To: Design office
Subject: Round floor robot that vacuums and damp-wipes

We need a round robot vacuum cleaner with a water tank and cloth for damp wiping. Our buyers have hard floors, short rugs and pets. Hair is their main complaint: long hair mustn't block the way to the dust bin. Dust must also be picked up along the skirting, on either side. We plan 200,000 a year.

It must pass under furniture with 95 mm of clearance and turn on the spot in a gap of 380 mm (soft bristles may touch). It must weigh less than 3 kg, drive at 0.2 m/s or more until the battery is empty, and cross 8 mm sills when vacuuming dry. It needs room for 0.25 litre of dust and 100 ml of water. The dust must come out from above, without turning the robot over.

It runs from a 12 V battery, draws 20 W in normal cleaning and lasts 1.7 hours. It recharges within 8 hours. Owners change the battery themselves, and spares must go by post without lithium papers.

A steady push of 5 N from straight ahead must make it stop and turn. It must notice stairs before it drives over them, and stop its drives when lifted.

It must fit our existing dock. This has two sprung contacts 65 mm apart, 43 mm behind the robot's front edge, which meet a surface 13 to 17 mm above the floor. The dock gives 19 V and 0.6 A, and calls the robot with a 38 kHz infrared signal that may come from any side. The same adapter has a 5.5 x 2.1 mm plug, which must fit the robot directly.

We are an appliance maker with our own press shop, moulding, machining, painting and electronics lines. Our suppliers cover castings, extrusions, springs, rubber, textiles, cut sheet, motors and batteries.

## Design

**What the room and the dock fix**

The dock wants a surface 13 to 17 mm above the floor, so the belly lies at 15 mm. Above it, 95 mm of furniture clearance leaves room for a body 77.5 mm high and a raised infrared receiver.

The gap of 380 mm sets the axle. With a body of about 166 mm radius, wheels 50 mm behind the centre would need 2 x (166 + 50) = 432 mm to turn. I put the axle 5 mm behind the centre.

At an estimated 2.3 kg the robot weighs 22.6 N. The battery lies ahead of the axle and should bring the centre of mass 15 to 30 mm forward of it. The front roller, 121 mm ahead of the axle, then carries 3 to 6 N, and each tyre up to 10 N.

**Hair decides the inlet**

A brush roll lifts more from rugs, but it winds up hair. A 40 mm roll would also need nearly twice the 22 mm strip between battery box and bin. I choose an open mouth of 90 x 11 mm with nothing turning in it. A soft scraper behind it gathers the dirt.

Two side brushes feed the mouth. They sit 100 mm out and reach 73 mm, so they sweep to 173 mm from the centre line, while the body ends at 166 mm. One brush would serve only one wall.

**Bin in the middle, fan behind**

A rear drawer would have to pass the fan. Moving the fan forward would displace the battery and take load off the roller. The bin therefore lifts out under a hinged lid, with foam seals against its two sloping end walls. Air goes from mouth to bin, mesh, pleated paper, fan and rear grilles. A rubber flap keeps dust in when the fan stops.

The 60 mm closed impeller runs at 13,000 rpm, a tip speed of 41 m/s. It needs 0.006 N m, or 8 W at the shaft, from a 12 W brushless motor. I estimate 6.5 litres a second, which gives 6.5 m/s in the mouth; this must be tested. Rubber grommets carry the fan.

**Wheels that drop, but don't lift the robot**

Rigid wheels would lose the floor when the belly hangs on a sill, and couldn't report that the robot has been lifted. Each gearcase is therefore a swing arm 54 mm long that drops 24 degrees, or 22 mm, onto a switch.

Traction pulls such an arm down, so its pivot lies no higher than the axle. The spring pulls with about 8.6 N on a 28 mm lever: 8.6 x 28 / 54 = 4.5 N at the tyre, and the arm's weight brings this to about 5 N. At full drop both together give less than 2 N there. If roller and cloth leave 7.5 N on each tyre, the arm leaves its stop at 54 x (7.5 - 5) / 33 = 4.1 N of traction; rated traction is 3 N.

**Drives**

- **Wheels:** Three 12-to-48 stages give 64:1. Rated torque is 0.1 N m, or 3 N at the 33 mm tyre radius. The motor's current limit of 0.4 A gives 7.2 mN m, so 7.2 x 64 x 0.65 = 300 mN m peak. The last tooth then carries 0.3 / 0.0168 = 18 N on 6 mm of face, about 13 MPa at its root, against some 20 MPa that nylon and acetal bear for long. The wheel overhangs the nearer bronze bush by 9.4 mm, and the bushes are 15.9 mm apart. From the robot's weight alone the nearer one takes 10 x 25.3 / 15.9 = 16 N, or 0.6 MPa.
- **Side brushes:** They share the wheel's pinion and two compound gears, and a 28-tooth output gear gives 37:1. At 0.025 N m they turn at about 150 rpm. The controller cuts the motor at 0.2 A, about 0.07 N m, within the 0.08 N m peak that the gears are laid out for.

**Sills, stairs and furniture**

The caster's fork slopes down ahead of its roller to about 3 mm above the floor. It rides up a sill, so the roller climbs only the last 4 mm. Sloping ribs then lift the mouth, whose rim is 8 mm above the floor.

Three infrared sensors look down. The side ones are 89 mm ahead of the tyres' contact, which leaves about 0.3 s at the no-load speed of 0.30 m/s. The front one is only 34 mm ahead of the roller, or 0.11 s; whether the robot stops within that must be worked out.

The bumper wraps 172 degrees and slides 3.5 mm on two slotted tongues. Two sprung levers hold it out with about 2.5 N, rising to 3.2 N, and their vanes work light gates under the main board. Microswitches behind the bumper would also do, but they add their own force to the push. Seven infrared pairs in the bumper, spread over 51 degrees to each side of ahead, look for obstacles.

**Water without a pump**

The tank hangs below the belly on four magnets, placed by two coned pegs, with about 8 mm of room inside. A pump wouldn't fit there, and in the body it would need a hose coupling. Water passes through a felt wick and three 1.2 mm holes to the cloth. The price is that it keeps dripping while the robot stands still, so the tank comes off for charging. A robot that docks by itself brings it along, though, so the drip holes still need a valve that shuts at rest.

**Battery and wiring**

A lithium pack would be lighter, but spares couldn't go by plain post. Ten nickel-metal hydride cells give 12 V and 3.3 Ah and weigh 540 g. They sit behind a door with two screws and unplug inside the bay.

The wheel leads end 18 mm from the arms' pivots, so they move only about 7.5 mm at full drop. The bumper's and button's leads have service loops. The charging pads' plug has a 2.5 mm pitch against 2 mm for the brush motors, so it can't be pushed into a brush socket by mistake.

**How 200,000 a year are made**

At an assumed 45 s a shot, one single-cavity tool makes 200,000 pieces in 2,500 hours. Injection moulding therefore suits nearly every plastic piece. It asks for about 2 mm walls, draft, and slides only where a side hole is needed.

- Shells, bin and housings are ABS.
- The wheels' gearcases are PC-ABS. Sliding parts and half the gears are acetal, the other gears nylon.
- Impeller and lid arms are glass-filled nylon. Windows are polycarbonate.
- Foam, felt, film and fabric are die-cut. Contacts and strikers are stamped, and the axles turned.

Motors, battery, switches, bushes, gear pins, magnets and paper filter are bought.

**Assembly and service**

The chassis takes caster, nozzle and sensors first, then wheel arms and housings. The wheel springs hook on through slots in the housings' roofs once the bearings are shut. Brush gearboxes, fan, levers, main board and bin follow from above, and the brushes from below. The upper shell is screwed on from below, then the bumper slides in from the front. Battery and tank come last. The owner can pull the caster out, take each side brush off with one screw, and lift out the filter.

**Check against the brief**

- Height under 95 mm: met, 83.5 mm over the receiver.
- Turning in 380 mm: met, 2 x (166.4 + 5) = 343 mm.
- Under 3 kg: met by estimate, 2.3 kg; to be weighed.
- 0.2 m/s to the end: to be tested. At rated torque it should reach 0.26 m/s at 12 V, but barely 0.20 m/s at the 9.7 V cut-off, before losses in the H-bridge. A faster motor winding must give some margin.
- 0.25 litre of dust: met, about 90 cm² x 4.1 cm less the filter is 0.32 litre. The inlet's lower edge is only 15 mm above the bin's floor, so filling above it must be tested.
- Dust out from above: met.
- 100 ml of water: met by a small margin. Filled level, up to the filler's lower edge, it holds about 175 cm² x 0.62 cm once welded, less the wick and its plate, or 104 ml.
- 12 V, 20 W, 1.7 hours: met by calculation with a new pack, 39.6 Wh / 20 W = 1.98 hours. The total draw is to be measured.
- Recharge in 8 hours: met by calculation, 3.3 x 1.2 / 0.6 = 6.6 hours; the charger is to be tested.
- Battery changed by the owner, posted without lithium papers: met.
- 8 mm sills, dry: to be tested. The tyres must grip the edge with tan 40.8° = 0.86, so their rubber must be chosen for that. With the tank on, its front edge would catch.
- 5 N push from ahead: to be tested. The springs take up to 3.2 N, which leaves 1.8 N for friction.
- Stairs and lifting: sensors and drop switches provided; stopping and reversing to be tested. Nothing looks down behind the robot. Backing up, it could fall down a stair onto someone, so the controller must let it reverse only over floor that it has crossed since it was last set down or the controller last started, whether by the switch or by the charger after a flat pack. The wheels' encoders give it that path; the rule itself isn't in the model yet. If it was put on the dock by hand, or started there, it then can't leave by itself. This stays open until two more sensors look down, one behind each wheel.
- Dock and plug: fit met, with pads 65 mm apart, 43 mm back and 14.6 mm up, and a 5.5 x 2.1 mm jack. The receiver's lens collects light from all round; reception is to be tested.
- Skirting: reach met on both sides; pick-up to be tested.
- Short rugs: to be tested. If air and scraper lift too little, the mouth needs a soft front lip nearer the pile.
- Hair: nothing turns between the mouth and the bin, but the side brushes can still wind it up; to be tested.

Weak spots remain. A push square to the bumper's ends doesn't slide it, and the outermost infrared pairs may not see that far round; more pairs must cover them. The gates' vanes overlap the beam by just 0.8 mm, so play shifts the trip point to perhaps half the stroke; the tolerances must be added up to set the overlap. Without the tank the tyres carry less, and the arms may start to dip below rated traction; their springs must be matched to the weighed tyre loads. The jack and the right drop switch have the same plug, so assembly must check them until the jack gets a 3-pole one.

design.py (build123d, millimetres) builds the pieces and their assembly, and ends with product, the parts list, where each made piece names the folder of its shop programs. Its other words: bodies: what moves as one, the first standing still; joins: how the copies of a body hold; joints: a tree, each at 0 in the pose drawn; stops: copies that meet at the end of a range; couples: gears, screws, belts and cables; followers: pushed along until they touch; rolls: how it runs on the floor; springs: their two ends; cables: drawn only; order: each copy with the way it comes from, and how far; show: about six seconds of the product at work; along: threaded on before the wire is fixed; limbs: a latch, tab or flap that bends as part of its piece; yearly: how many are made in a year; spec: the ratings, loads, sizes and flows of such a product; drives: what moves each axis. Part 1 of 4:

FILE: design.py
"""Round robot vacuum and mop with a direct suction inlet and two side brushes. The front is toward -y, the robot's left at +x."""
import math
from functools import cache

from build123d import *


YEARLY = 200000
WALL = 2
DRAFT = 1
PLAY, GRIP, BOND = 0.2, 0.02, 0.1  # running play, interference on a captive 2 mm pin, and play in a glued seat
PILOT, CLEAR, BOSS = 2.1, 2.9, 5.6  # for 2.6 mm thread-forming screws
DIRECTOR_W, MELT = 0.55, 0.3  # foot and height of the ridge that melts in an ultrasonic weld
SIDES = {"left": 1, "right": -1}
ADD, CUT, KEEP = Mode.ADD, Mode.SUBTRACT, Mode.INTERSECT

# Upper shell and top plate
TOP = 76
FILM = 0.5
SHELL_TOP = TOP - FILM
CEILING = SHELL_TOP - WALL
PLATE_R = 145
RIM_R, RIM_Z, RIM_ROUND = 147, 62, 14.2  # centre and radius of the rear shoulder
SKIRT_R, SKIRT_Z = 162.2, 26
SPLIT_Y, SPLIT_LEAN, END_ROUND = -5.6, 0.7, 1.4  # where the rear rim ends, and the blend on its ends and the bumper's
FLANGE_R, FLANGE_Z = 151.5, 71  # the ledge under the bumper's lip
NOTCH_R, NOTCH_BLEND = 15.7, 25
SEAM_Z = 60  # the shell's bosses meet the chassis
SHELL_SCREW_R, SHELL_SCREW_ANGLES = 148, (115, 158, -158, -115)

# Lid, its trim and the deck under it
LID_R, LID_FLAT = 95, 80
LID_GAP, TRIM_OUT, TRIM_RIDGE = 1, 7, 3  # measured outward from the lid's edge
TRIM_SEAT, TRIM_TOP = 74, 77
TRIM_PEG_D, TRIM_PEG_R, TRIM_PEG_ANGLES = 2.4, 99.8, (45, 95, 150, -150, -95, -45)
TRIM_PEG_ROOM = 3  # length of the front pegs' slots, and diameter of the other pegs' holes
DECK = 71
HINGE_X, HINGE_Y, HINGE_Z, LID_OPEN = 48, -LID_FLAT - 11.7, 70, 80
HINGE_W, HINGE_BAR, HINGE_BOW, HINGE_STUB, HINGE_STUB_L, HINGE_CORD = 7, 3.9, 15.5, 3, 5, 1
FOOT_Y, FOOT_Z, FOOT_PITCH = HINGE_Y + 24, 67.5, 14  # the arm's foot and its two screws
KEEPER_X, KEEPER_Y = 7, -4.2  # screws that shut the cradles
LATCH_Y, LATCH_SIZE, LATCH_PUSH = 80, (10, 8, 9), 1
ARROW_W, ARROW_STEM, ARROW_HEAD, ARROW_NECK, ARROW_L = 3, 1.2, 2.2, 1.6, 3  # the arrowhead that the latch grips

# Start button
BUTTON_Y, BEZEL_SIZE, BEZEL_W, BUTTON_PUSH = -104, (24, 21), 1.3, 0.25
BEZEL_UNDER, BUTTON_FREE = CEILING - 1.2, 0.4  # free play keeps the switch from being held down
BUTTON_BOARD_TOP, BUTTON_SCREW_X = 66, 17.5

# Bumper
BUMPER_R, BUMPER_FOOT_R, BUMPER_WALL = 164, 166.3, 2.4
BUMPER_FOOT, BUMPER_WAIST, BUMPER_TOP = 23, 65, 77.5
CROWN_OUT, CROWN_IN, LIP_R, LIP_Z = 156.5, 151.5, 149.3, 73.3
BUMPER_END_Y, BUMPER_TRAVEL = -11, 3.5
WINDOW_Z, WINDOW_RIB, WINDOW_RIB_W, WINDOW_END = (45, 65), 26, 1.4, 77  # heights; degrees from ahead
PANE_T, PANE_LEDGE = 1.2, 2.5
STRIP_Z, STRIP_END, STRIP_SUNK, STRIP_PROUD = (28.5, 41.5), 83, 0.8, 0.4
GUARD_R, GUARD_T = 159.2, 2.5
TOE_R, TOE_TOP, TOE_START, SHOE, SHOE_R, SHOE_ANGLE = 153, BUMPER_FOOT - 0.6, 74, (18, 1.8), 157, 81  # the guard's ends run under shoes on the chassis
RECEIVER_Y, RECEIVER_D, RECEIVER_TOP, RECEIVER_CAP = -150.5, 18, 83.5, 2.5
BULGE_R, BULGE_BLEND, LENS_D, LENS_STEM, LENS_BORE = 11.5, 30, 17, 12, 8
GUIDE_X, GUIDE_Y, TONGUE_W, TONGUE_EYE, TONGUE_Z, TONGUE_T, SLEEVE_D = 60, -120, 14, 3, 60, 2.4, 6.4
SENSOR_BOARD_R, SENSOR_BOARD_END, SENSOR_BOARD_TOP = (147.5, 161), 54, 54
SENSOR_SCREW_R, SENSOR_SCREW_ANGLES = 158, (-43, -9, 9, 43)
BAFFLE, BAFFLE_R = (2.4, 6.4, 4), 160.2
LEVER_X, LEVER_Y, LEVER_Z, LEVER_T, LEVER_HUB = 48, -138, 38, 3, 6
LEVER_NOSE, LEVER_VANE, LEVER_PEG, LEVER_PIVOT_D, LEVER_SWING = 6, 34, 20, 5.2, 6.5
LEVER_BOSS_R, LEVER_TAIL_R, LEVER_REST, LEVER_ANCHOR_Y = 4.6, 2.6, 12, -110.3
VANE_W, VANE_LAP = 4, 0.8  # at rest the vane reaches so far past the gate's beam

# Chassis
BELLY, BELLY_R, CHASSIS_R, CHASSIS_EDGE, CHASSIS_RIM = 15, 140, 159.5, 30, 33
FLOOR = BELLY + WALL
PACK_SIZE, PACK_Y, BAY_SIZE, BAY_TOP, DOOR_SCREW_X = (94, 68.5, 32), -66, (96, 71), 50, 55  # 4/3A cells with tabs and sleeve
PACK_LEAD_X, PACK_WINDOW_Z = -42, 39  # where the leads leave the bay
PLUG_SIZE, PLUG_X, PLUG_Y = (5.8, 9.8), -44.4, -44  # the pack's connector, in the bay
DOOR_T, CUSHION, CUSHION_X = 3, (8, 50, 1.5), 26
PAD, PAD_T, PAD_TAB, PAD_X, PAD_Y = 14, 0.4, 4, 32.5, -123  # charging pads
GRILLE_SLOT, GRILLE_R, GRILLE_ANGLES = (14, 3.6), 148.5, [135 + 2.5 * k for k in range(8)]
SWITCH_R, SWITCH_ANGLE, SWITCH_Z, SWITCH_CUT = 147, 126, 31, (13.5, 8.5)
JACK_R, JACK_ANGLE, JACK_Z, JACK_SIZE, JACK_HEIGHT, JACK_POST, JACK_HOLE = 152, -126, 33.5, (9, 14, 11), 6.5, 7.7, 10.5
CLIFF_R, CLIFF_PLACES, CLIFF_Z = 150.5, ((0, 0), (56, 0), (-56, 180)), 32  # degrees from ahead and turn
CLIFF_CUP, CLIFF_WALL, CLIFF_EYE_X, CLIFF_SCREW, CLIFF_PEG, CLIFF_PEG_D = (7.4, 6.4), 1.2, 4.4, 14.5, -11, 1.9
BOARD_T, MAIN_BOARD_Z = 1.6, 54.5
MAIN_BOARD_HALF = [(5, -134), (5, -142), (30, -142), (44, -132), (44, -68), (62, -68), (62, -34)]
MAIN_SCREWS = [(39, -110), (-39, -110), (58, -39), (-58, -39)]

# Caster
CASTER_Y, CASTER_TRAIL, CASTER_D, CASTER_WELL, CASTER_ROOF, SOCKET_TOP = -124, 8, 35, 37, 27, 43
ROLLER_D, ROLLER_W, ROLLER_PIN, STEM_D, STEM_FOOT, THRUST_D = 20, 14, 2.5, 4, 22, 6.2
SKID_Z, SKID_SLOPE, GRIP_RING = 3, 30, (3.2, 0.8)  # the ramp ahead of the roller, and the O-ring that keeps the caster in

# Gears: three stages of 12 to 48 teeth
PINION, WHEEL_TEETH, BRUSH_TEETH, MODULES = 12, 48, 28, (0.5, 0.6, 0.7)
SHIFT, THINNING, GEAR_PIN, GEAR_BORE, GEAR_L = 0.3, 0.08, 2, 2.2, 10.7
STAGES = [m * (PINION + WHEEL_TEETH) / 2 for m in MODULES]
SHAFT_D, SHAFT_KNURL, MOTOR_D, MOTOR_HOLES, MOTOR_BOSS = 2, 2.07, 24.4, 17, 6.4  # 370 and 310 size motors
MOTOR_SCREW_L, MOTOR_SCREW_IN = 4, 1.5  # a screw may go no deeper into these motors

# Wheel arms: x along the arm, z outboard from the motor's face
TYRE_D, TYRE_W, TYRE_LUGS, TRACK, AXLE_Y = 66, 16, 20, 228, 5
# The pivot lies no higher than the axle, and the spring fades as the arm drops, so that traction doesn't jack the robot up:
# the spring gives 5 N at the tyre when up and 2 N at full drop, and the arm reaches its drop switch only at about twice the rated torque
ARM_L, ARM_FACE, PIVOT_Z, ARM_DROP = sum(STAGES), 123.5, TYRE_D / 2, 24
PIVOT_Y, MOTOR_TURN = AXLE_Y - ARM_L, ARM_DROP / 2
NOSE_R, TAIL_R, CASE_DEPTH, THRUST, GEAR_Z, PIN_Z, PIN_L = 14.4, 20.4, 13.7, 0.4, 2.5, -3.2, 20
SLEEVE_L, STUB_D, WHEEL_MOTOR_L = 23, 8, 30.8
CASE_SCREWS = [(22, 16.2), (22, -16.2), (69.3, 15.3), (69.3, -15.3)]
HORN_R, HORN_LEAN, LUG_T, EYE_Z = 29, 14, 3.5, 7.5
FINGER_R, FINGER_T, FINGER_SET, DROP_PRESSED = 34.6, 2.4, 4, 5.2  # a D2F-L trips between 8.3 and 5.3 from its holes
STOP_Z, STOP_REACH, STOP_D = 20, 79, 5  # the tail that ends the arm's travel
AXLE_D, AXLE_FLATS, AXLE_SCREW, AXLE_ENDS, AXLE_STEP, BUSH = 5, 3.8, 2.5, (-13, 18), -4.5, (5, 9, 5)
COLLAR_D, COLLAR_Z, COLLAR_RUN_OUT = 5.9, (11.2, 12), 1  # the gear is pressed up to it
HUB_D, HUB_RIDGE = 56, 59
WHEEL_Z = TRACK / 2 - ARM_FACE
WELL = [(103.5, -64), (139.8, -64), (144, -57), (144, 52), (103.5, 52)]
WELL_WALL, HOUSING_TOP = 1.8, 70.5
WHEEL_OPENING = [(104.8, -38), (122.3, -38), (122.3, -63.3), (139.4, -63.3), (143.3, -56.8), (143.3, 25.5), (123.3, 25.5), (123.3, 40), (104.8, 40)]
HOUSING_SCREWS, EAR_T, SPIGOT = [(96.5, -25), (116, -71.5), (118, 59.5)], 3, (4.5, 1)  # the last two posts have spigots
ANCHOR_Y, ANCHOR_Z, HOOK_POST = 45.5, 62, (5.2, 3.9)  # rear end of the wheel spring, and its posts
DROP_SWITCH = (113.5, PIVOT_Y + FINGER_SET + FINGER_T / 2 + DROP_PRESSED)
DROP_SWITCH_PITCH, DROP_SWITCH_T, MICRO_CASE = 6.5, 5.8, (12.8, 6.5)
CATCH_W, CATCH_T, CATCH_BARB = 3, 1, 0.4  # hooks that hold the switch
WHEEL_SPRING = dict(wire=1, outer=7.5, active_coils=66, free_length=80.5)  # wound without initial tension
LEVER_SPRING = dict(wire=0.45, outer=6.2, active_coils=8, free_length=14.5)

# Side brushes: the origin lies on the brush's axis
BRUSH_X, BRUSH_Y, BRUSH_REACH, BRUSH_POSE, TUFT_TIP = 100, -95, 73, 31, 14
BRUSH_TRAIN = (195, 160, 60)  # direction of each stage from the one before
BRUSH_CASE_Z, BRUSH_CASE_TOP, BRUSH_WALL, BRUSH_GEAR_Z, BRUSH_FIRST_Z = 25, 44.6, 1.8, 27.3, 33.4
BRUSH_EARS = [(-1.5, 22.5), (-42, 18), (-22, -25)]
BRUSH_SHAFT, BRUSH_SQUARE, BRUSH_HUB_D, BRUSH_HUB_Z, BRUSH_ARM_Z, BRUSH_ARM_L = 8, 5, 22, (6, 14), 10.4, 28
BRUSH_SLOPE, BRUSH_GROOVE_Z = 15, 9.5  # the arms slope down, and press the bristles 7 into the floor's plane
BRUSH_MOTOR_L, BRUSH_BUSH, TUFT_D, TUFT_ROOT = 18.4, (8, 12, 10), 3, 19

# Air path
BIN_HALF, BIN_Y, BIN_CORNER, BIN_Z, BIN_WALL, BIN_LEAN = 80, (-6, 62), 26, (21.5, 64), 1.6, 3
INLET, INLET_Z, OUTLET, OUTLET_Z = (54, 13), 44.5, (50, 10), 52  # ports of the bin
GASKET_T, GASKET_GAP, GASKET_W = 3, 2, 4
COVER_HINGE_X, COVER_HINGE_OUT, KNUCKLE_R, KNUCKLE_W, COVER_OPEN = 43, 2.7, 2.3, 5, 120
CLASP_W, CLASP_EYE, CLASP_T, CLASP_GAP, CLASP_Z, CLASP_LIP, CLASP_SWING = 24, 12, 1.3, 1.1, (56, 71.6), 5.5, 7  # the cover's latch
HOOK_Z, HOOK_OUT, HOOK_X = 59.2, 2.2, (-4, 0, 4)  # the ribs that it catches under
BIN_PLAY, RIM_GASKET, RIM_SQUEEZE, COVER_LIP = 1.8, (2.3, 2), 0.6, 3.8  # room round the bin; the seal of its cover
HANDLE_Y, HANDLE_Z, HANDLE_HALF, HANDLE_L, HANDLE_BAR = 27, 69.6, 36, 28, (5, 3.4)
LUG_W, LUG_HOLE, HANDLE_EYE = 3, 2.06, 2.35  # for ISO 8746 grooved pins 2 x 8
FILTER_SIZE, FILTER_WALL, FILTER_LIP, FILTER_GASKET, FILTER_GAP = (80, 37.2, 15), 1.4, 4, (3, 2), 1.45
FILTER_EAR, GUIDE_FIN, GUIDE_FIN_TOP, PLEATS = (2.2, 3), (1.2, 12), 56, 30
MOUTH_W, MOUTH_Y, MOUTH_Z, NOZZLE_PLATE = 90, (-18.5, -7.5), 8, (118, -28, 7)
RAMP_X = (-46, -23, 0, 23, 46)  # ribs that lift the mouth over a sill
NOZZLE_SCREWS, SCRAPER_SCREWS = [(53.5, -20), (-53.5, -20)], [(-36, 2), (0, 2), (36, 2)]
SCRAPER_T, SCRAPER_TIP, CLAMP_SIZE = 1.5, 0.4, (84, 8.6, 0.8)
WELL_TOP = DECK - WALL - 0.3
FAN_Y, SCROLL_Z, SCROLL_WALL, FAN_COVER_T = 106, (27.5, 41.5), 1.8, 1.5
SCROLL_R, SCROLL_STEP, SCROLL_TURN, SCROLL_THROAT = 34, 1.1, -35, 27  # a spiral of four quarter circles
IMPELLER_D, EYE_D, BLADES, BLADE_H, IMPELLER_Z, IMPELLER_T = 60, 24, 9, 6, 31.4, 1.3
FAN_MOTOR, FAN_MOTOR_HOLES = (28, 9), 14
JACKET_D, JACKET_L, BLEED_R, BLEED_BAR = 30, 7, (11.5, 14.9), 12  # the way of the motor's cooling air
BLADE_R, BLADE_T, IMPELLER_SEAT, SHROUD_RIM = 29, 2.1, 5.6, 1.1
FAN_EARS, GROMMET = [(46, -8), (-40, -27), (-29, 41)], (5, 8, 12, 5.1)
DUCT_Z, DUCT_R, DUCT_FLANGE, DUCT_SCREWS = (45, 59), 17.5, 65, [(22.5, 4), (-22.5, 4)]

# Water tank and cloth
TANK_R, TANK_FRONT, TANK_Z, TANK_WALL, CLOTH_T = 138, 42, 3.5, 1.5, 3.5  # only the hook pads press the cloth, so the tyres keep their load
MAGNETS, MAGNET, STRIKER = [(95, 72), (-95, 72), (58, 108), (-58, 108)], (10, 2), (12, 1)
TANK_PEGS, PEG_D, FILLER, FILLER_D, PLUG_TAB, VENT_D = [(72, 80), (-72, 80)], 4, (0, 116), 9, 10, 0.8
PEG_L, PEG_TIP, PEG_LEAD = 4, 1.4, 1.2  # cone and countersink find each other from 2.8 aside
WICK_Y, WICK_SIZE, WICK_BED, DRIP_X, DRIP_D = 68, (110, 10, 2), 1.5, (-45, 0, 45), 1.2
HOOK_PADS, HOOK_PAD = [(85, 66), (-85, 66), (0, 112)], (30, 20, 0.6)


# ---------------------------------------------------------------- outlines and features


def tan(degrees):
    return math.tan(math.radians(degrees))


def polar(r, degrees, about=(0, 0)):
    return about[0] + r * math.cos(math.radians(degrees)), about[1] + r * math.sin(math.radians(degrees))


def ahead(r, degrees):
    """The point at radius r, so many degrees to the robot's left of straight ahead."""
    return polar(r, degrees - 90)


def station(r, degrees, turn=0):
    """A place on the body's circle, with x along the circle and y toward the centre."""
    return Pos(*ahead(r, degrees)) * Rot(Z=degrees + turn)


def both(*points):
    """The points on the left side, then their mirror images on the right."""
    return [(side * p[0], *p[1:]) for side in SIDES.values() for p in points]


def rectangle(w, h, r=0, at=(0, 0)):
    with BuildSketch() as plan:
        with Locations(at):
            RectangleRounded(w, h, r) if r else Rectangle(w, h)
    return plan.sketch


def disc(r):
    with BuildSketch() as plan:
        Circle(r)
    return plan.sketch


def polygon(points, r=0, grow=0):
    with BuildSketch() as plan:
        Polygon(*points, align=None)
        if grow:
            offset(amount=grow, kind=Kind.INTERSECTION)
        if r:
            fillet(plan.vertices(), r)
    return plan.sketch


def hull(*circles):
    """The outline stretched round circles (centre, radius), which are given anticlockwise."""
    normals = []
    for (a, ra), (b, rb) in zip(circles, circles[1:] + circles[:1]):
        normals.append(math.degrees(math.atan2(b[1] - a[1], b[0] - a[0]) - math.acos((ra - rb) / math.dist(a, b))))
    with BuildSketch() as plan:
        with BuildLine():
            for k, (centre, r) in enumerate(circles):
                after, r_after = circles[(k + 1) % len(circles)]
                CenterArc(centre, r, normals[k - 1], (normals[k] - normals[k - 1]) % 360)
                Line(polar(r, normals[k], centre), polar(r_after, normals[k], after))
        make_face()
    return plan.sketch


def sector(half, r=200):
    """A wedge from the body's centre, so many degrees to each side of straight ahead."""
    return polygon([(0, 0), *(ahead(r, half * k / 2) for k in range(-2, 3))])


def prism(plan, z0, z1, taper=0, mode=ADD):
    """The plan at height z0, extruded to z1. Its sides lean in by taper on the way."""
    neutral, solids = Plane((0, 0, z0), z_dir=(0, 0, z1 - z0)), []
    for face in plan.faces():
        solid = Solid.extrude(face.moved(Pos(Z=z0)), (0, 0, z1 - z0))
        solids.append(solid.draft([f for f in solid.faces() if abs(f.normal_at().Z) < 0.5], neutral, taper) if taper else solid)
    add(solids, mode=mode)


def peg(d, z0, z1, taper=0, mode=ADD):
    """A round boss or hole of diameter d at z0, which narrows by taper toward z1."""
    base, h = Plane((0, 0, z0), z_dir=(0, 0, z1 - z0)), abs(z1 - z0)
    add(Solid.make_cone(d / 2, d / 2 - h * tan(taper), h, base) if taper else Solid.make_cylinder(d / 2, h, base), mode=mode)


def turned(*points, mode=ADD):
    """A profile of points (r, z) revolved about z. A point of four numbers ends an arc through its first two."""
    with BuildSketch(Plane.XZ) as profile:
        with BuildLine():
            for a, b in zip(points, points[1:] + points[:1]):
                ThreePointArc(a[-2:], b[:2], b[2:]) if len(b) == 4 else Line(a[-2:], b)
        make_face()
    add(Solid.revolve(profile.sketch.face(), 360, Axis.Z), mode=mode)


def seat(d, mouth, floor):
    """A bore for a pressed bush: it leads in with draft, and grips on its last 2.5 mm."""
    grip = floor + math.copysign(2.5, mouth - floor)
    peg(d, grip, floor, mode=CUT)
    peg(d, grip, mouth, -0.7, CUT)


def lead_in(d, mouth, way, size=0.3):
    """The chamfer on a hole of diameter d, which goes from its mouth up (1) or down (-1)."""
    peg(d + 2 * size, mouth, mouth + way * (size + 0.1), 45, CUT)


def director(plan, z):
    """The energy director of a weld: a ridge on the face at z, along the outline that plan(grow) gives."""
    with BuildPart() as ridge:
        prism(plan(DIRECTOR_W / 2), z, z + MELT, 30)
        prism(plan(-DIRECTOR_W / 2), z, z + MELT, -30, CUT)
    return ridge.part


def along_x(*origin):
    return Pos(*origin) * Rot(Y=90)


def mirrored(part, about=Plane.YZ):
    with BuildPart() as other:
        mirror(part, about)
    return other.part


def teeth(module, count, shift):
    """An involute spur gear of 20 degrees, with a tooth on +x. The pinions' tips are shortened to keep a land."""
    pressure, pitch = math.radians(20), module * count / 2
    base, root, tip = pitch * math.cos(pressure), pitch - (1.25 - shift) * module, pitch + (1 + min(shift, 0.2)) * module
    involute = lambda a: math.tan(a) - a
    half = lambda r: math.degrees((math.pi / 2 + 2 * shift * math.tan(pressure) - THINNING) / count + involute(pressure) - involute(math.acos(min(base / r, 1))))
    start = max(base, root)
    flank = (start, (start + tip) / 2, tip)
    with BuildSketch() as plan:
        with BuildLine():
            for k in range(count):
                middle = 360 * k / count
                for way in (-1, 1):
                    ThreePointArc(*(polar(r, middle + way * half(r)) for r in flank))
                    if start > root:
                        Line(polar(root, middle + way * half(start)), polar(start, middle + way * half(start)))
                Line(polar(tip, middle - half(tip)), polar(tip, middle + half(tip)))
                Line(polar(root, middle + half(start)), polar(root, middle + 360 / count - half(start)))
        make_face()
    return plan.sketch


def meshed(turn, count, toward, other):
    """How far a gear of "other" teeth is turned, which lies in direction "toward" from a gear of "count" teeth that is turned by "turn"."""
    return toward + 180 - (180 - count * (toward - turn)) / other


# ---------------------------------------------------------------- upper shell, lid and button

SPLIT_PLANE = Plane((0, SPLIT_Y, SKIRT_Z), z_dir=(0, 1, -tan(SPLIT_LEAN)))
SHELL_SCREWS = [ahead(SHELL_SCREW_R, a) for a in SHELL_SCREW_ANGLES]
GUIDES = both((GUIDE_X, GUIDE_Y))
TRIM_PEGS = [ahead(TRIM_PEG_R, a) for a in TRIM_PEG_ANGLES]
KEEPERS = both(*((HINGE_X + way * KEEPER_X, HINGE_Y + KEEPER_Y) for way in (1, -1)))
FOOT_SCREWS = both((HINGE_X, FOOT_Y), (HINGE_X, FOOT_Y + FOOT_PITCH))
KEEPER_Z = HINGE_Z - HINGE_STUB / 2 - 0.1
BUTTON_SCREWS = both((BUTTON_SCREW_X, BUTTON_Y))
GUIDE_TOP = TONGUE_Z + TONGUE_T + PLAY
JACK_PLACE = station(JACK_R, JACK_ANGLE) * Pos(Z=JACK_Z)
JACK_AXIS = JACK_PLACE * Pos(Z=JACK_HEIGHT) * Rot(X=90)


def lid_plan(grow=0):
    with BuildSketch() as plan:
        Circle(LID_R + grow)
        with Locations((0, -LID_FLAT - grow)):
            Rectangle(3 * LID_R, LID_R, align=(Align.CENTER, Align.MAX), mode=CUT)
    return plan.sketch


def receiver_plan(r, bulge, blend, mode):
    """A circle of radius r that sweeps round the receiver, outside it (ADD) or inside it (CUT)."""
    with BuildSketch() as plan:
        with Locations(Rot(Z=90)):
            Circle(r)
        with Locations(Pos(0, RECEIVER_Y) * Rot(Z=90 if mode == ADD else -90)):
            Circle(bulge, mode=mode)
        fillet([v for v in plan.vertices() if v.Y < 0], blend)
    return plan.sketch


def plate_plan(grow=0):
    return receiver_plan(PLATE_R + grow, NOTCH_R - grow, NOTCH_BLEND + grow, CUT)


def button_plan(grow=0):
    """The bezel's outline: four bowed sides and round corners."""
    a, b = (size / 2 + grow for size in BEZEL_SIZE)
    x, y = a - 1.5, b - 1.5
    with BuildSketch() as plan:
        with BuildLine():
            for way in (1, -1):
                ThreePointArc((way * x, -y), (way * a, 0), (way * x, y))
                ThreePointArc((-x, way * y), (0, way * b), (x, way * y))
        make_face()
        fillet(plan.vertices(), 4.5 + grow)
    return plan.sketch


def bin_plan(grow=0):
    half = [(BIN_HALF, BIN_Y[0]), (BIN_HALF, BIN_Y[1] - BIN_CORNER), (BIN_HALF - BIN_CORNER, BIN_Y[1])]
    return polygon(half + [(-x, y) for x, y in reversed(half)], 5.5 + grow, grow)


def shoulder(inset, degrees):
    return polar(RIM_ROUND - inset, degrees, (RIM_R, RIM_Z))


def end_edges(builder, plane):
    """The edges that lie in a plane."""
    return [e for e in builder.edges() if all(abs(plane.to_local_coords(e @ t).Z) < 1e-4 for t in (0, 0.5, 1))]


def radius(edge):
    return math.hypot((edge @ 0.5).X, (edge @ 0.5).Y)


@cache
def shell_room():
    with BuildPart() as room:
        turned((0, SKIRT_Z), (SKIRT_R - WALL, SKIRT_Z), shoulder(WALL, 0), (*shoulder(WALL, 45), *shoulder(WALL, 90)), (PLATE_R - 1, CEILING), (0, CEILING))
    return room.part


@cache
def make_upper_shell():
    with BuildPart() as rear:
        crest = shoulder(0, 97)
        turned((crest[0], SKIRT_Z), (SKIRT_R, SKIRT_Z), shoulder(0, 0), (*shoulder(0, 45), *crest))
        split(bisect_by=SPLIT_PLANE, keep=Keep.TOP)
        fillet([e for e in end_edges(rear, SPLIT_PLANE) if radius(e) > RIM_R and (e @ 0.5).Z > SKIRT_Z + 1], END_ROUND)
        peg(2 * crest[0], SKIRT_Z, SHELL_TOP)
        with BuildPart(mode=CUT):
            add(shell_room())
            with Locations(*both((PLATE_R + 8.6, SPLIT_Y))):  # walls that close the ends of the rim
                prism(rectangle(20, 2 * WALL + 1), FLANGE_Z, TOP, mode=CUT)
        split(bisect_by=SPLIT_PLANE, keep=Keep.TOP)
    with BuildPart() as front:
        peg(2 * FLANGE_R, FLANGE_Z, FLANGE_Z + WALL)
        prism(plate_plan(0.6), FLANGE_Z + WALL, SHELL_TOP)
        prism(plate_plan(0.6 - WALL), FLANGE_Z, CEILING, mode=CUT)
        split(bisect_by=SPLIT_PLANE, keep=Keep.BOTTOM)
        prism(rectangle(LENS_STEM + 2, 30, 6.9, (0, RECEIVER_Y - 4.5)), FLANGE_Z, FLANGE_Z + WALL, mode=CUT)  # way for the receiver
    with BuildPart() as shell:
        add([rear.part, front.part])
        # Seat of the trim, and the sunk deck
        prism(lid_plan(TRIM_OUT + PLAY + WALL), TRIM_SEAT - WALL, CEILING)
        prism(lid_plan(LID_GAP + WALL), DECK - WALL, TRIM_SEAT - WALL)
        prism(lid_plan(TRIM_OUT + PLAY), TRIM_SEAT, TOP, mode=CUT)
        prism(lid_plan(LID_GAP), DECK, TRIM_SEAT, mode=CUT)
        prism(bin_plan(BIN_PLAY - 0.1), DECK - WALL, DECK, mode=CUT)
        prism(rectangle(CLASP_W + 2, 2 * CLASP_LIP + 2, 1, (0, BIN_Y[0])), DECK - WALL, DECK, mode=CUT)
        with Locations(*both((COVER_HINGE_X, BIN_Y[1]))):
            prism(rectangle(2 * KNUCKLE_W + 1.6, 2 * (COVER_HINGE_OUT + HEEL_L + 1), 1), DECK - WALL, DECK, mode=CUT)
        prism(rectangle(*LATCH_SIZE[:2], at=(0, LATCH_Y)), DECK - WALL, DECK, mode=CUT)
        # Two slots set the trim's flat to the lid's hinge; its other pegs stand clear, and it is bonded on its seat
        with BuildSketch(Plane.XY.offset(TRIM_SEAT)):
            with Locations(TRIM_PEGS[0], TRIM_PEGS[-1]):
                SlotOverall(TRIM_PEG_ROOM, TRIM_PEG_D)
            with Locations(*TRIM_PEGS[1:-1]):
                Circle(TRIM_PEG_ROOM / 2)
        extrude(amount=-WALL, mode=CUT)
        with Locations((0, BUTTON_Y)):
            prism(button_plan(0.1), CEILING, TOP, mode=CUT)
        # Slots and cradles of the hinge arms
        with Locations(*both((HINGE_X, FOOT_Y - 3 + FOOT_PITCH / 2))):
            prism(rectangle(HINGE_W + 1.5, FOOT_PITCH + 26), DECK - WALL, TRIM_SEAT - WALL, mode=CUT)
        with Locations(*KEEPERS):
            prism(rectangle(BOSS, 10.5, 1, (0, 2.4)), CEILING, KEEPER_Z, DRAFT)
            with Locations(along_x(0, -KEEPER_Y, HINGE_Z)):
                Cylinder(HINGE_STUB / 2 + 0.1, BOSS + 1, mode=CUT)
            prism(rectangle(BOSS + 1, HINGE_STUB + PLAY, at=(0, -KEEPER_Y)), HINGE_Z, KEEPER_Z, mode=CUT)
            peg(PILOT, KEEPER_Z, SHELL_TOP - 0.6, mode=CUT)
        # Screw bosses
        for places, foot, root in ((SHELL_SCREWS, SEAM_Z, CEILING + 1.2), (GUIDES, GUIDE_TOP, CEILING), (BUTTON_SCREWS, BUTTON_BOARD_TOP, CEILING)):
            with Locations(*places):
                peg(BOSS, foot, root, -DRAFT)
                peg(PILOT + 0.05, foot, CEILING, 0.6, CUT)
        with Locations(*GUIDES):  # fins that keep the tongues down
            with Locations((4.3, 0), (-4.3, 0)):
                prism(rectangle(4, 1.2), GUIDE_TOP, CEILING, -DRAFT / 2)
        with Locations(JACK_AXIS):
            peg(JACK_HOLE, 0, 15, mode=CUT)  # takes the plug's grip
    return shell.part


def make_top_plate():
    with BuildPart() as plate:
        with BuildSketch():
            add(plate_plan())
            add(lid_plan(TRIM_OUT + PLAY), mode=CUT)
            with Locations((0, BUTTON_Y)):
                add(button_plan(0.1), mode=CUT)
        extrude(amount=FILM)
    return plate.part


def make_lid_trim():
    edge, inner = TOP - 0.1, SHELL_TOP - 0.3
    with BuildPart() as trim:
        prism(lid_plan(TRIM_OUT), TRIM_SEAT, edge)
        loft([Pos(Z=edge) * lid_plan(TRIM_OUT), Pos(Z=TRIM_TOP) * lid_plan(TRIM_RIDGE + 0.4)], ruled=True)
        loft([Pos(Z=inner) * lid_plan(LID_GAP), Pos(Z=TRIM_TOP) * lid_plan(TRIM_RIDGE - 0.4)], ruled=True, mode=CUT)
        prism(lid_plan(LID_GAP), TRIM_SEAT, inner, mode=CUT)
        with Locations(*TRIM_PEGS):
            peg(TRIM_PEG_D - BOND, TRIM_SEAT, TRIM_SEAT - 3)
    return trim.part


def arrow_windows():
    """Under the lid's skin: the mould reaches through them onto the arrowhead's shoulders."""
    with BuildSketch() as plan:
        with Locations((0, LATCH_Y)):
            Rectangle(ARROW_W, ARROW_HEAD + 1.4)
            Rectangle(ARROW_W, ARROW_STEM, mode=CUT)
    return plan.sketch


def make_lid():
    with BuildPart() as lid:
        prism(lid_plan(), CEILING, SHELL_TOP)
        with BuildSketch(mode=Mode.PRIVATE) as ribs:
            add(lid_plan(-8))
            add(lid_plan(-9.2), mode=CUT)
            with Locations((0, -LID_FLAT + 10)):
                Rectangle(2 * HINGE_X + 22, 20, mode=CUT)
            with Locations((0, FOOT_Y + FOOT_PITCH), (0, -15)):
                Rectangle(130, 1.2)
        prism(ribs.sketch, CEILING, CEILING - 1)
        with BuildPart(mode=Mode.PRIVATE) as web:  # ties each arm's two bosses, and runs out into the plate
            prism(rectangle(1.2, FOOT_PITCH + 38, at=(0, FOOT_PITCH / 2 + 19)), CEILING, FOOT_Z + 0.5, 0.6)
            with BuildSketch(Plane.YZ.shift_origin((0, FOOT_PITCH, 0))):
                Polygon((2, FOOT_Z), (40, FOOT_Z), (40, CEILING - 1), (22, CEILING - 1), (9, DECK + 0.5), align=None)
            extrude(amount=1, both=True, mode=CUT)
        with Locations(*both((HINGE_X, FOOT_Y))):
            add(web.part)
        with Locations(*FOOT_SCREWS):
            peg(BOSS, CEILING, FOOT_Z, DRAFT)
            peg(PILOT, FOOT_Z, SHELL_TOP - 1, mode=CUT)
        with BuildSketch(Plane((0, LATCH_Y, CEILING), x_dir=(0, 1, 0), z_dir=(1, 0, 0))):  # the arrowhead
            half = [(ARROW_STEM / 2, 0), (ARROW_STEM / 2, -ARROW_NECK), (ARROW_HEAD / 2, -ARROW_NECK), (ARROW_HEAD / 2, -ARROW_NECK - 0.3), (0.4, -ARROW_L)]
            Polygon(*half, *((-y, z) for y, z in reversed(half)), align=None)
        extrude(amount=ARROW_W / 2, both=True)
        prism(arrow_windows(), CEILING, SHELL_TOP, mode=CUT)
    return lid.part


def make_lid_skin():
    with BuildPart() as skin:
        prism(lid_plan(), 0, FILM)
    return skin.part


def make_hinge_arm():
    """A gooseneck, x toward the rear, y up, z along the hinge. Opened, its spoke meets the trim's seat."""
    ledge = (-LID_FLAT - LID_GAP - HINGE_Y, TRIM_SEAT - WALL - HINGE_Z)
    spoke = math.degrees(math.atan2(ledge[1], ledge[0]) - math.asin(HINGE_BAR / 2 / math.hypot(*ledge))) - LID_OPEN
    screw, foot = FOOT_Y - HINGE_Y, FOOT_Z - HINGE_Z
    heel, toe = HINGE_BOW - 1, screw + FOOT_PITCH + 3.5
    with BuildPart() as arm:
        with BuildSketch(mode=Mode.PRIVATE) as side:
            Circle(HINGE_BOW + HINGE_BAR / 2)
            Circle(HINGE_BOW - HINGE_BAR / 2, mode=CUT)
            Polygon((0, 0), polar(30, spoke), (30, CEILING - HINGE_Z), (0, CEILING - HINGE_Z), align=None, mode=KEEP)
            add(hull(((0, 0), HINGE_BAR / 2), (polar(HINGE_BOW, spoke), HINGE_BAR / 2)))
            Circle(2.4)
            add(rectangle(toe - heel, HINGE_BAR, at=((toe + heel) / 2, foot - HINGE_BAR / 2)))
        for way in (1, -1):
            prism(side.sketch, 0, way * HINGE_W / 2, DRAFT / 2)
            peg(HINGE_STUB, 0, way * (HINGE_W / 2 + HINGE_STUB_L))
        with Locations(*[Pos(x, foot) * Rot(X=90) for x in (screw, screw + FOOT_PITCH)]):
            peg(CLEAR, -1, HINGE_BAR, mode=CUT)
    return arm.part


def make_bezel():
    with BuildPart() as bezel:
        prism(button_plan(), CEILING, TOP + 0.2, DRAFT)
        chamfer(bezel.edges().group_by(Axis.Z)[-1], 0.3)
        prism(button_plan(1.8), BEZEL_UNDER, CEILING)
        prism(button_plan(-BEZEL_W), BEZEL_UNDER, TOP + 1, DRAFT, CUT)
    return bezel.part


BUTTON_FOOT = BEZEL_UNDER - BUTTON_FREE - 1.2


def make_button():
    with BuildPart() as button:
        prism(button_plan(-BEZEL_W - PLAY), BEZEL_UNDER - BUTTON_FREE, TOP + 0.3, DRAFT)
        fillet(button.edges().group_by(Axis.Z)[-1], 0.4)
        prism(button_plan(), BUTTON_FOOT, BEZEL_UNDER - BUTTON_FREE)
        prism(button_plan(-BEZEL_W - PLAY - 1.4), BUTTON_FOOT, TOP - 1.2, DRAFT, CUT)
        peg(3, TOP - 1.2, BUTTON_BOARD_TOP + 5, DRAFT)
    return button.part


# ---------------------------------------------------------------- bumper

BUMPER_END = Plane((0, BUMPER_END_Y, BUMPER_FOOT), z_dir=(0, 1, tan(SPLIT_LEAN)))
SENSOR_SCREWS = [ahead(SENSOR_SCREW_R, a) for a in SENSOR_SCREW_ANGLES]
CENTRE_PANE = WINDOW_RIB - WINDOW_RIB_W / 2  # half of its angle
SIDE_PANE = (WINDOW_END - WINDOW_RIB - WINDOW_RIB_W / 2) / 2
PANE_ANGLES = (WINDOW_END - SIDE_PANE, SIDE_PANE - WINDOW_END)
CROWN_UNDER, TONGUE_TOP = BUMPER_TOP - BUMPER_WALL, TONGUE_Z + TONGUE_T
TONGUE_ANGLES = [math.degrees(math.asin((GUIDE_X + way * (TONGUE_W / 2 - TONGUE_EYE)) / SENSOR_SCREW_R)) for way in (-1, 1)]
TONGUE_SCREWS = both(*(ahead(SENSOR_SCREW_R, a) for a in TONGUE_ANGLES))


def bumper_r(z, inset=0):
    return BUMPER_FOOT_R + (BUMPER_R - BUMPER_FOOT_R) * (z - BUMPER_FOOT) / (BUMPER_WAIST - BUMPER_FOOT) - inset


def bumper_side(inset):
    """The bumper's outer profile from its foot to its crown, or the line that lies inset inside it."""
    return (bumper_r(BUMPER_FOOT, inset), BUMPER_FOOT), (BUMPER_R - inset, BUMPER_WAIST), (BUMPER_R - 2 - 0.9 * inset, BUMPER_WAIST + 7 - 0.4 * inset, CROWN_OUT - 0.45 * inset, BUMPER_TOP - inset)


def band(heights, outer, inner, plan):
    """The part of the bumper's wall that lies between two heights and two insets, and within the plan."""
    low, high = heights
    with BuildPart() as part:
        turned((bumper_r(low, inner), low), (bumper_r(low, outer), low), (bumper_r(high, outer), high), (bumper_r(high, inner), high))
        prism(plan, low - 1, high + 1, mode=KEEP)
    return part.part


def shrunk(heights, by):
    return heights[0] + by, heights[1] - by


def panes_plan(less):
    """The three windows, so many degrees shorter at each end. The outer ends run along x, as the mould's slides do."""
    start, end = WINDOW_END - 2 * SIDE_PANE + less, ahead(BUMPER_R - PANE_T, WINDOW_END - less)
    with BuildSketch() as plan:
        add(polygon([ahead(140, start), ahead(240, start), (end[0] + 30, end[1] + 0.6), (end[0] - 30, end[1] - 0.6)]))
        mirror(about=Plane.YZ)
        add(sector(CENTRE_PANE - less))
    return plan.sketch


def make_bumper_tongue():
    """Screwed under the bumper's crown; its slot runs on the guide sleeve. Turned over, it serves the other side."""
    eyes = [(x - GUIDE_X, y - GUIDE_Y) for x, y in TONGUE_SCREWS[:2]]
    with BuildPart() as tongue:
        with BuildSketch():
            add(hull(((0, 1), TONGUE_W / 2), *((eye, TONGUE_EYE) for eye in eyes)))
            with Locations((0, -BUMPER_TRAVEL / 2)):
                SlotCenterToCenter(BUMPER_TRAVEL - 2 * PLAY, SLEEVE_D + 2 * PLAY, rotation=90, mode=CUT)
            with Locations(*eyes):
                Circle(CLEAR / 2, mode=CUT)
        extrude(amount=TONGUE_T)
    return tongue.part


@cache
def make_bumper():
    with BuildPart() as bumper:
        turned((0, BUMPER_FOOT), *bumper_side(0), (0, BUMPER_TOP))
        with BuildPart():  # the swelling in front of the receiver
            prism(receiver_plan(CROWN_OUT - 0.3, BULGE_R, BULGE_BLEND, ADD), BUMPER_TOP, BUMPER_WAIST, -5)
        with BuildPart(mode=CUT):  # the room inside
            turned((0, BUMPER_FOOT), *bumper_side(BUMPER_WALL), (0, CROWN_UNDER))
            prism(receiver_plan(LIP_R + WALL, BULGE_R - WALL, BULGE_BLEND + WALL, CUT), LIP_Z, CROWN_UNDER, mode=CUT)
            with Locations(*[station(SENSOR_SCREW_R, a) for a in SENSOR_SCREW_ANGLES]):
                peg(BOSS - 0.6, SENSOR_BOARD_TOP, BUMPER_TOP, -DRAFT / 2, CUT)
                prism(rectangle(1.2, 5, at=(0, -4)), BUMPER_WAIST - 2, BUMPER_TOP, -DRAFT / 2, CUT)
            with Locations(*[station(SENSOR_SCREW_R, side * a) for side in SIDES.values() for a in TONGUE_ANGLES]):
                peg(BOSS - 0.4, TONGUE_TOP, BUMPER_TOP, -DRAFT / 2, CUT)
                prism(rectangle(1.2, 5, at=(0, -4)), BUMPER_WAIST - 2, BUMPER_TOP, -DRAFT / 2, CUT)
        opening = receiver_plan(LIP_R, BULGE_R, BULGE_BLEND, CUT)
        prism(opening, LIP_Z, CROWN_UNDER, mode=CUT)
        loft([Pos(Z=CROWN_UNDER) * opening, Pos(Z=BUMPER_TOP) * receiver_plan(CROWN_IN, BULGE_R - 1.5, BULGE_BLEND + 1.5, CUT)], ruled=True, mode=CUT)
        split(bisect_by=BUMPER_END, keep=Keep.BOTTOM)
        fillet([e for e in end_edges(bumper, BUMPER_END) if (e @ 0.5).Z > CROWN_UNDER + 0.5 or radius(e) > BUMPER_R - 2.2 and (e @ 0.5).Z > BUMPER_WAIST + 5
                or radius(e) > bumper_r((e @ 0.5).Z, 0.1)], END_ROUND)
        add(band(WINDOW_Z, -1, PANE_T, panes_plan(0)), mode=CUT)
        add(band(shrunk(WINDOW_Z, PANE_LEDGE), -1, BUMPER_WALL + 0.5, panes_plan(math.degrees(PANE_LEDGE / BUMPER_R))), mode=CUT)
        add(band(STRIP_Z, -1, STRIP_SUNK, sector(STRIP_END)), mode=CUT)
        with Locations((0, RECEIVER_Y)):
            peg(LENS_STEM, LIP_Z, BUMPER_TOP, mode=CUT)
        for places, foot in ((SENSOR_SCREWS, SENSOR_BOARD_TOP), (TONGUE_SCREWS, TONGUE_TOP)):
            with Locations(*places):
                peg(PILOT + 0.1, foot, LIP_Z - 1, 0.6, CUT)
    return bumper.part


def make_centre_pane():
    return band(shrunk(WINDOW_Z, 0.1), 0, PANE_T, sector(CENTRE_PANE - 0.04))


def make_side_pane():
    return band(shrunk(WINDOW_Z, 0.1), 0, PANE_T, sector(SIDE_PANE - 0.08))


def make_bumper_strip():
    return band(shrunk(STRIP_Z, 0.1), -STRIP_PROUD, STRIP_SUNK, sector(STRIP_END - 0.1))


def make_bumper_guard():
    """The black lower edge. Its lip locates it in the bumper, and its two toes hold the bumper's ends down."""
    inner, foot, seam = bumper_r(BUMPER_FOOT + 1.5, BUMPER_WALL + 0.05), BUMPER_FOOT - GUARD_T, BUMPER_FOOT - MELT
    with BuildPart() as guard:
        turned((TOE_R, foot), (BUMPER_FOOT_R - 0.8, foot), (BUMPER_FOOT_R, foot + 0.8), (BUMPER_FOOT_R, seam), (inner, seam),
               (inner, BUMPER_FOOT + 1.5), (inner - 1.2, BUMPER_FOOT + 1.5), (inner - 1.6, TOE_TOP), (TOE_R, TOE_TOP))
        with BuildPart(mode=CUT):
            peg(2 * GUARD_R, foot, TOE_TOP)
            prism(sector(TOE_START), foot, TOE_TOP, mode=KEEP)
        split(bisect_by=BUMPER_END, keep=Keep.BOTTOM)
        with BuildPart():
            add(director(lambda grow: disc(BUMPER_FOOT_R - BUMPER_WALL / 2 + grow), seam))
            split(bisect_by=BUMPER_END.offset(-2), keep=Keep.BOTTOM)
    return guard.part


LENS_H = RECEIVER_TOP - RECEIVER_CAP - BUMPER_TOP


def make_receiver_lens():
    """The cone in its top turns light from all round down onto the receiver."""
    stem, bore, r = (LENS_STEM - BOND) / 2, LENS_BORE / 2, LENS_D / 2
    with BuildPart() as lens:
        turned((bore, -4), (stem - 0.4, -4), (stem, -3), (stem, 0), (r, 0), (r - 0.2, LENS_H), (3, LENS_H), (0, LENS_H - 2), (0, 0), (bore - 0.1, 0), (bore, -1))
    return lens.part


def make_receiver_cap():
    with BuildPart() as cap:
        peg(RECEIVER_D, 0, RECEIVER_CAP)
        fillet(cap.edges().sort_by(Axis.Z)[-1], 0.6)
        turned((0, 0), (0, -1.2), (1, -1.2), (2.8, 0))
    return cap.part


def make_light_baffle():
    """Stands between a lamp and its phototransistor, up to the pane."""
    with BuildPart() as baffle:
        prism(rectangle(*BAFFLE[:2], 0.5), 0, BAFFLE[2])
    return baffle.part


def make_guide_sleeve():
    """Passes through the chassis and the tongue, and stands on the shell's boss."""
    length = GUIDE_TOP - (TONGUE_Z - PLAY - WALL)
    with BuildPart() as sleeve:
        turned((CLEAR / 2, -1.2), (4.5, -1.2), (4.5, 0), (SLEEVE_D / 2, 0), (SLEEVE_D / 2, length - 2), (SLEEVE_D / 2 - 0.3, length), (CLEAR / 2, length))
    return sleeve.part


LEVER_REACH = math.sqrt((bumper_r(LEVER_Z + LEVER_T, BUMPER_WALL) - LEVER_NOSE / 2) ** 2 - LEVER_Y ** 2) - LEVER_X
VANE_TOP = MAIN_BOARD_Z - 3.5 - LEVER_Z
LEVER_SPRING_Z = LEVER_Z + LEVER_T + LEVER_SPRING["outer"] / 2 + 0.1
LEVER_POST_TOP = LEVER_SPRING_Z + LEVER_SPRING["outer"] / 2 + 0.1


def make_bumper_lever():
    """Its nose lies on the bumper, and its vane shades the gate under the main board until the bumper is in by about a quarter of its stroke."""
    with BuildPart() as lever:
        prism(hull(((0, 0), LEVER_BOSS_R), ((-LEVER_VANE, 0), LEVER_TAIL_R)), 0, LEVER_T)
        prism(hull(((0, 0), LEVER_BOSS_R), ((LEVER_REACH, 0), LEVER_NOSE / 2)), 0, LEVER_T)
        peg(8.6, LEVER_T, LEVER_HUB)
        peg(LEVER_PIVOT_D + PLAY, 0, LEVER_HUB, mode=CUT)
        prism(rectangle(1.6, VANE_W, at=(-LEVER_VANE, 0)), LEVER_T, VANE_TOP, DRAFT)
        with Locations((-LEVER_PEG, 0)):  # a washer screw keeps the spring's hook on this post
            peg(HOOK_POST[0], LEVER_POST_TOP - LEVER_Z, LEVER_T, -0.6)
            peg(PILOT, LEVER_POST_TOP - LEVER_Z, WALL, mode=CUT)
    return lever.part

# ---------------------------------------------------------------- chassis and what is fixed to it

BRUSH_SECOND = polar(MODULES[2] * (PINION + BRUSH_TEETH) / 2, BRUSH_TRAIN[0])
BRUSH_FIRST = polar(STAGES[1], BRUSH_TRAIN[1], BRUSH_SECOND)
BRUSH_MOTOR = polar(STAGES[0], BRUSH_TRAIN[2], BRUSH_FIRST)
BRUSH_POSTS = both(*((BRUSH_X + x, BRUSH_Y + y) for x, y in BRUSH_EARS))
BRUSH_EAR_Z = BRUSH_CASE_TOP - WALL
CLIFFS = [station(CLIFF_R, angle, turn) for angle, turn in CLIFF_PLACES]
CLIFF_BOARD_Z = CLIFF_Z + CLIFF_WALL
SWITCH_PLACE = station(SWITCH_R, SWITCH_ANGLE)
JACK_POSTS = [station(JACK_R, JACK_ANGLE) * Pos(way * JACK_POST, 0) for way in (1, -1)]
JACK_TOP = JACK_Z + JACK_SIZE[2]
FAN_POSTS = [(x, FAN_Y + y) for x, y in FAN_EARS]
GROMMET_Z = SCROLL_Z[1] + (FAN_COVER_T - GROMMET[3]) / 2
LEVERS, LEVER_ANCHORS, ANCHORS = both((LEVER_X, LEVER_Y)), both((LEVER_X - LEVER_PEG, LEVER_ANCHOR_Y)), both((ARM_FACE + EYE_Z, ANCHOR_Y))
LEVER_REST_Y = LEVER_Y + LEVER_BOSS_R + (LEVER_TAIL_R - LEVER_BOSS_R) * LEVER_REST / LEVER_VANE + 0.4
DOOR_SCREWS = both((DOOR_SCREW_X, PACK_Y))
TUBE_CEILING = TONGUE_Z - PLAY - WALL
POST_DRAFT = 1.2
# Cored posts: places, height, diameter at the top, and depth of the screw's hole, or 0 where that is given separately
POSTS = [(MAIN_SCREWS, MAIN_BOARD_Z, BOSS, 7.5), (both(*HOUSING_SCREWS), PIVOT_Z, BOSS, 7), (BRUSH_POSTS, BRUSH_EAR_Z, BOSS, 7.5),
         (ANCHORS, ANCHOR_Z + HOOK_POST[1], HOOK_POST[0], 7), (LEVER_ANCHORS, LEVER_POST_TOP, HOOK_POST[0], 7), (JACK_POSTS, JACK_TOP, BOSS, 7),
         (LEVERS, LEVER_Z, 8, 0), (FAN_POSTS, GROMMET_Z, 8, 0)]


def left_and_right(plan):
    with BuildSketch() as pair:
        add(plan)
        mirror(about=Plane.YZ)
    return pair.sketch


def door_plan(grow=0):
    with BuildSketch() as plan:
        with Locations((0, PACK_Y)):
            RectangleRounded(BAY_SIZE[0] + 2 * (WALL + grow), BAY_SIZE[1] + 2 * (WALL + grow), 3 + grow)
            SlotCenterToCenter(2 * DOOR_SCREW_X, 9 + 2 * grow)
    return plan.sketch


@cache
def chassis_outside():
    with BuildPart() as body:
        turned((0, BELLY), (BELLY_R, BELLY), (CHASSIS_R, CHASSIS_EDGE), (CHASSIS_R, TOP), (0, TOP))
    return body.part


@cache
def chassis_pockets():
    """All that is hollowed out from below."""
    with BuildPart() as pockets:
        prism(door_plan(PLAY), BELLY, FLOOR)
        prism(rectangle(*BAY_SIZE, 1, (0, PACK_Y)), FLOOR, BAY_TOP, DRAFT)
        with Locations(*DOOR_SCREWS):
            peg(PILOT, FLOOR, FLOOR + 7)
        with Locations((0, CASTER_Y)):
            peg(CASTER_WELL, BELLY, CASTER_ROOF, DRAFT)
            peg(STEM_D + PLAY + 0.6, CASTER_ROOF, CASTER_ROOF + 0.6, 30)
        with Locations(*SHELL_SCREWS):
            peg(7.6, BELLY, SEAM_Z - WALL, DRAFT)
        with Locations(*GUIDES):
            peg(11.2, BELLY, TUBE_CEILING, DRAFT)
        with Locations(SWITCH_PLACE):
            prism(rectangle(19, 14, 1.5), BELLY, SWITCH_Z, DRAFT)
        with Locations(*TANK_PEGS):
            peg(PEG_D + 0.6, BELLY, BELLY + PEG_L + 0.5, 2)
            peg(PEG_D + 0.6 + 2 * PEG_LEAD, BELLY, BELLY + PEG_LEAD + 0.1, 45)
        with Locations(*MAGNETS):
            peg(STRIKER[0] + 0.1, BELLY, BELLY + STRIKER[1])
        for places, top, d, depth in POSTS:
            with Locations(*places):
                peg(d - 2.8 + 2 * (top - BELLY) * tan(POST_DRAFT), BELLY, top - depth - 2.2, POST_DRAFT)
    return pockets.part
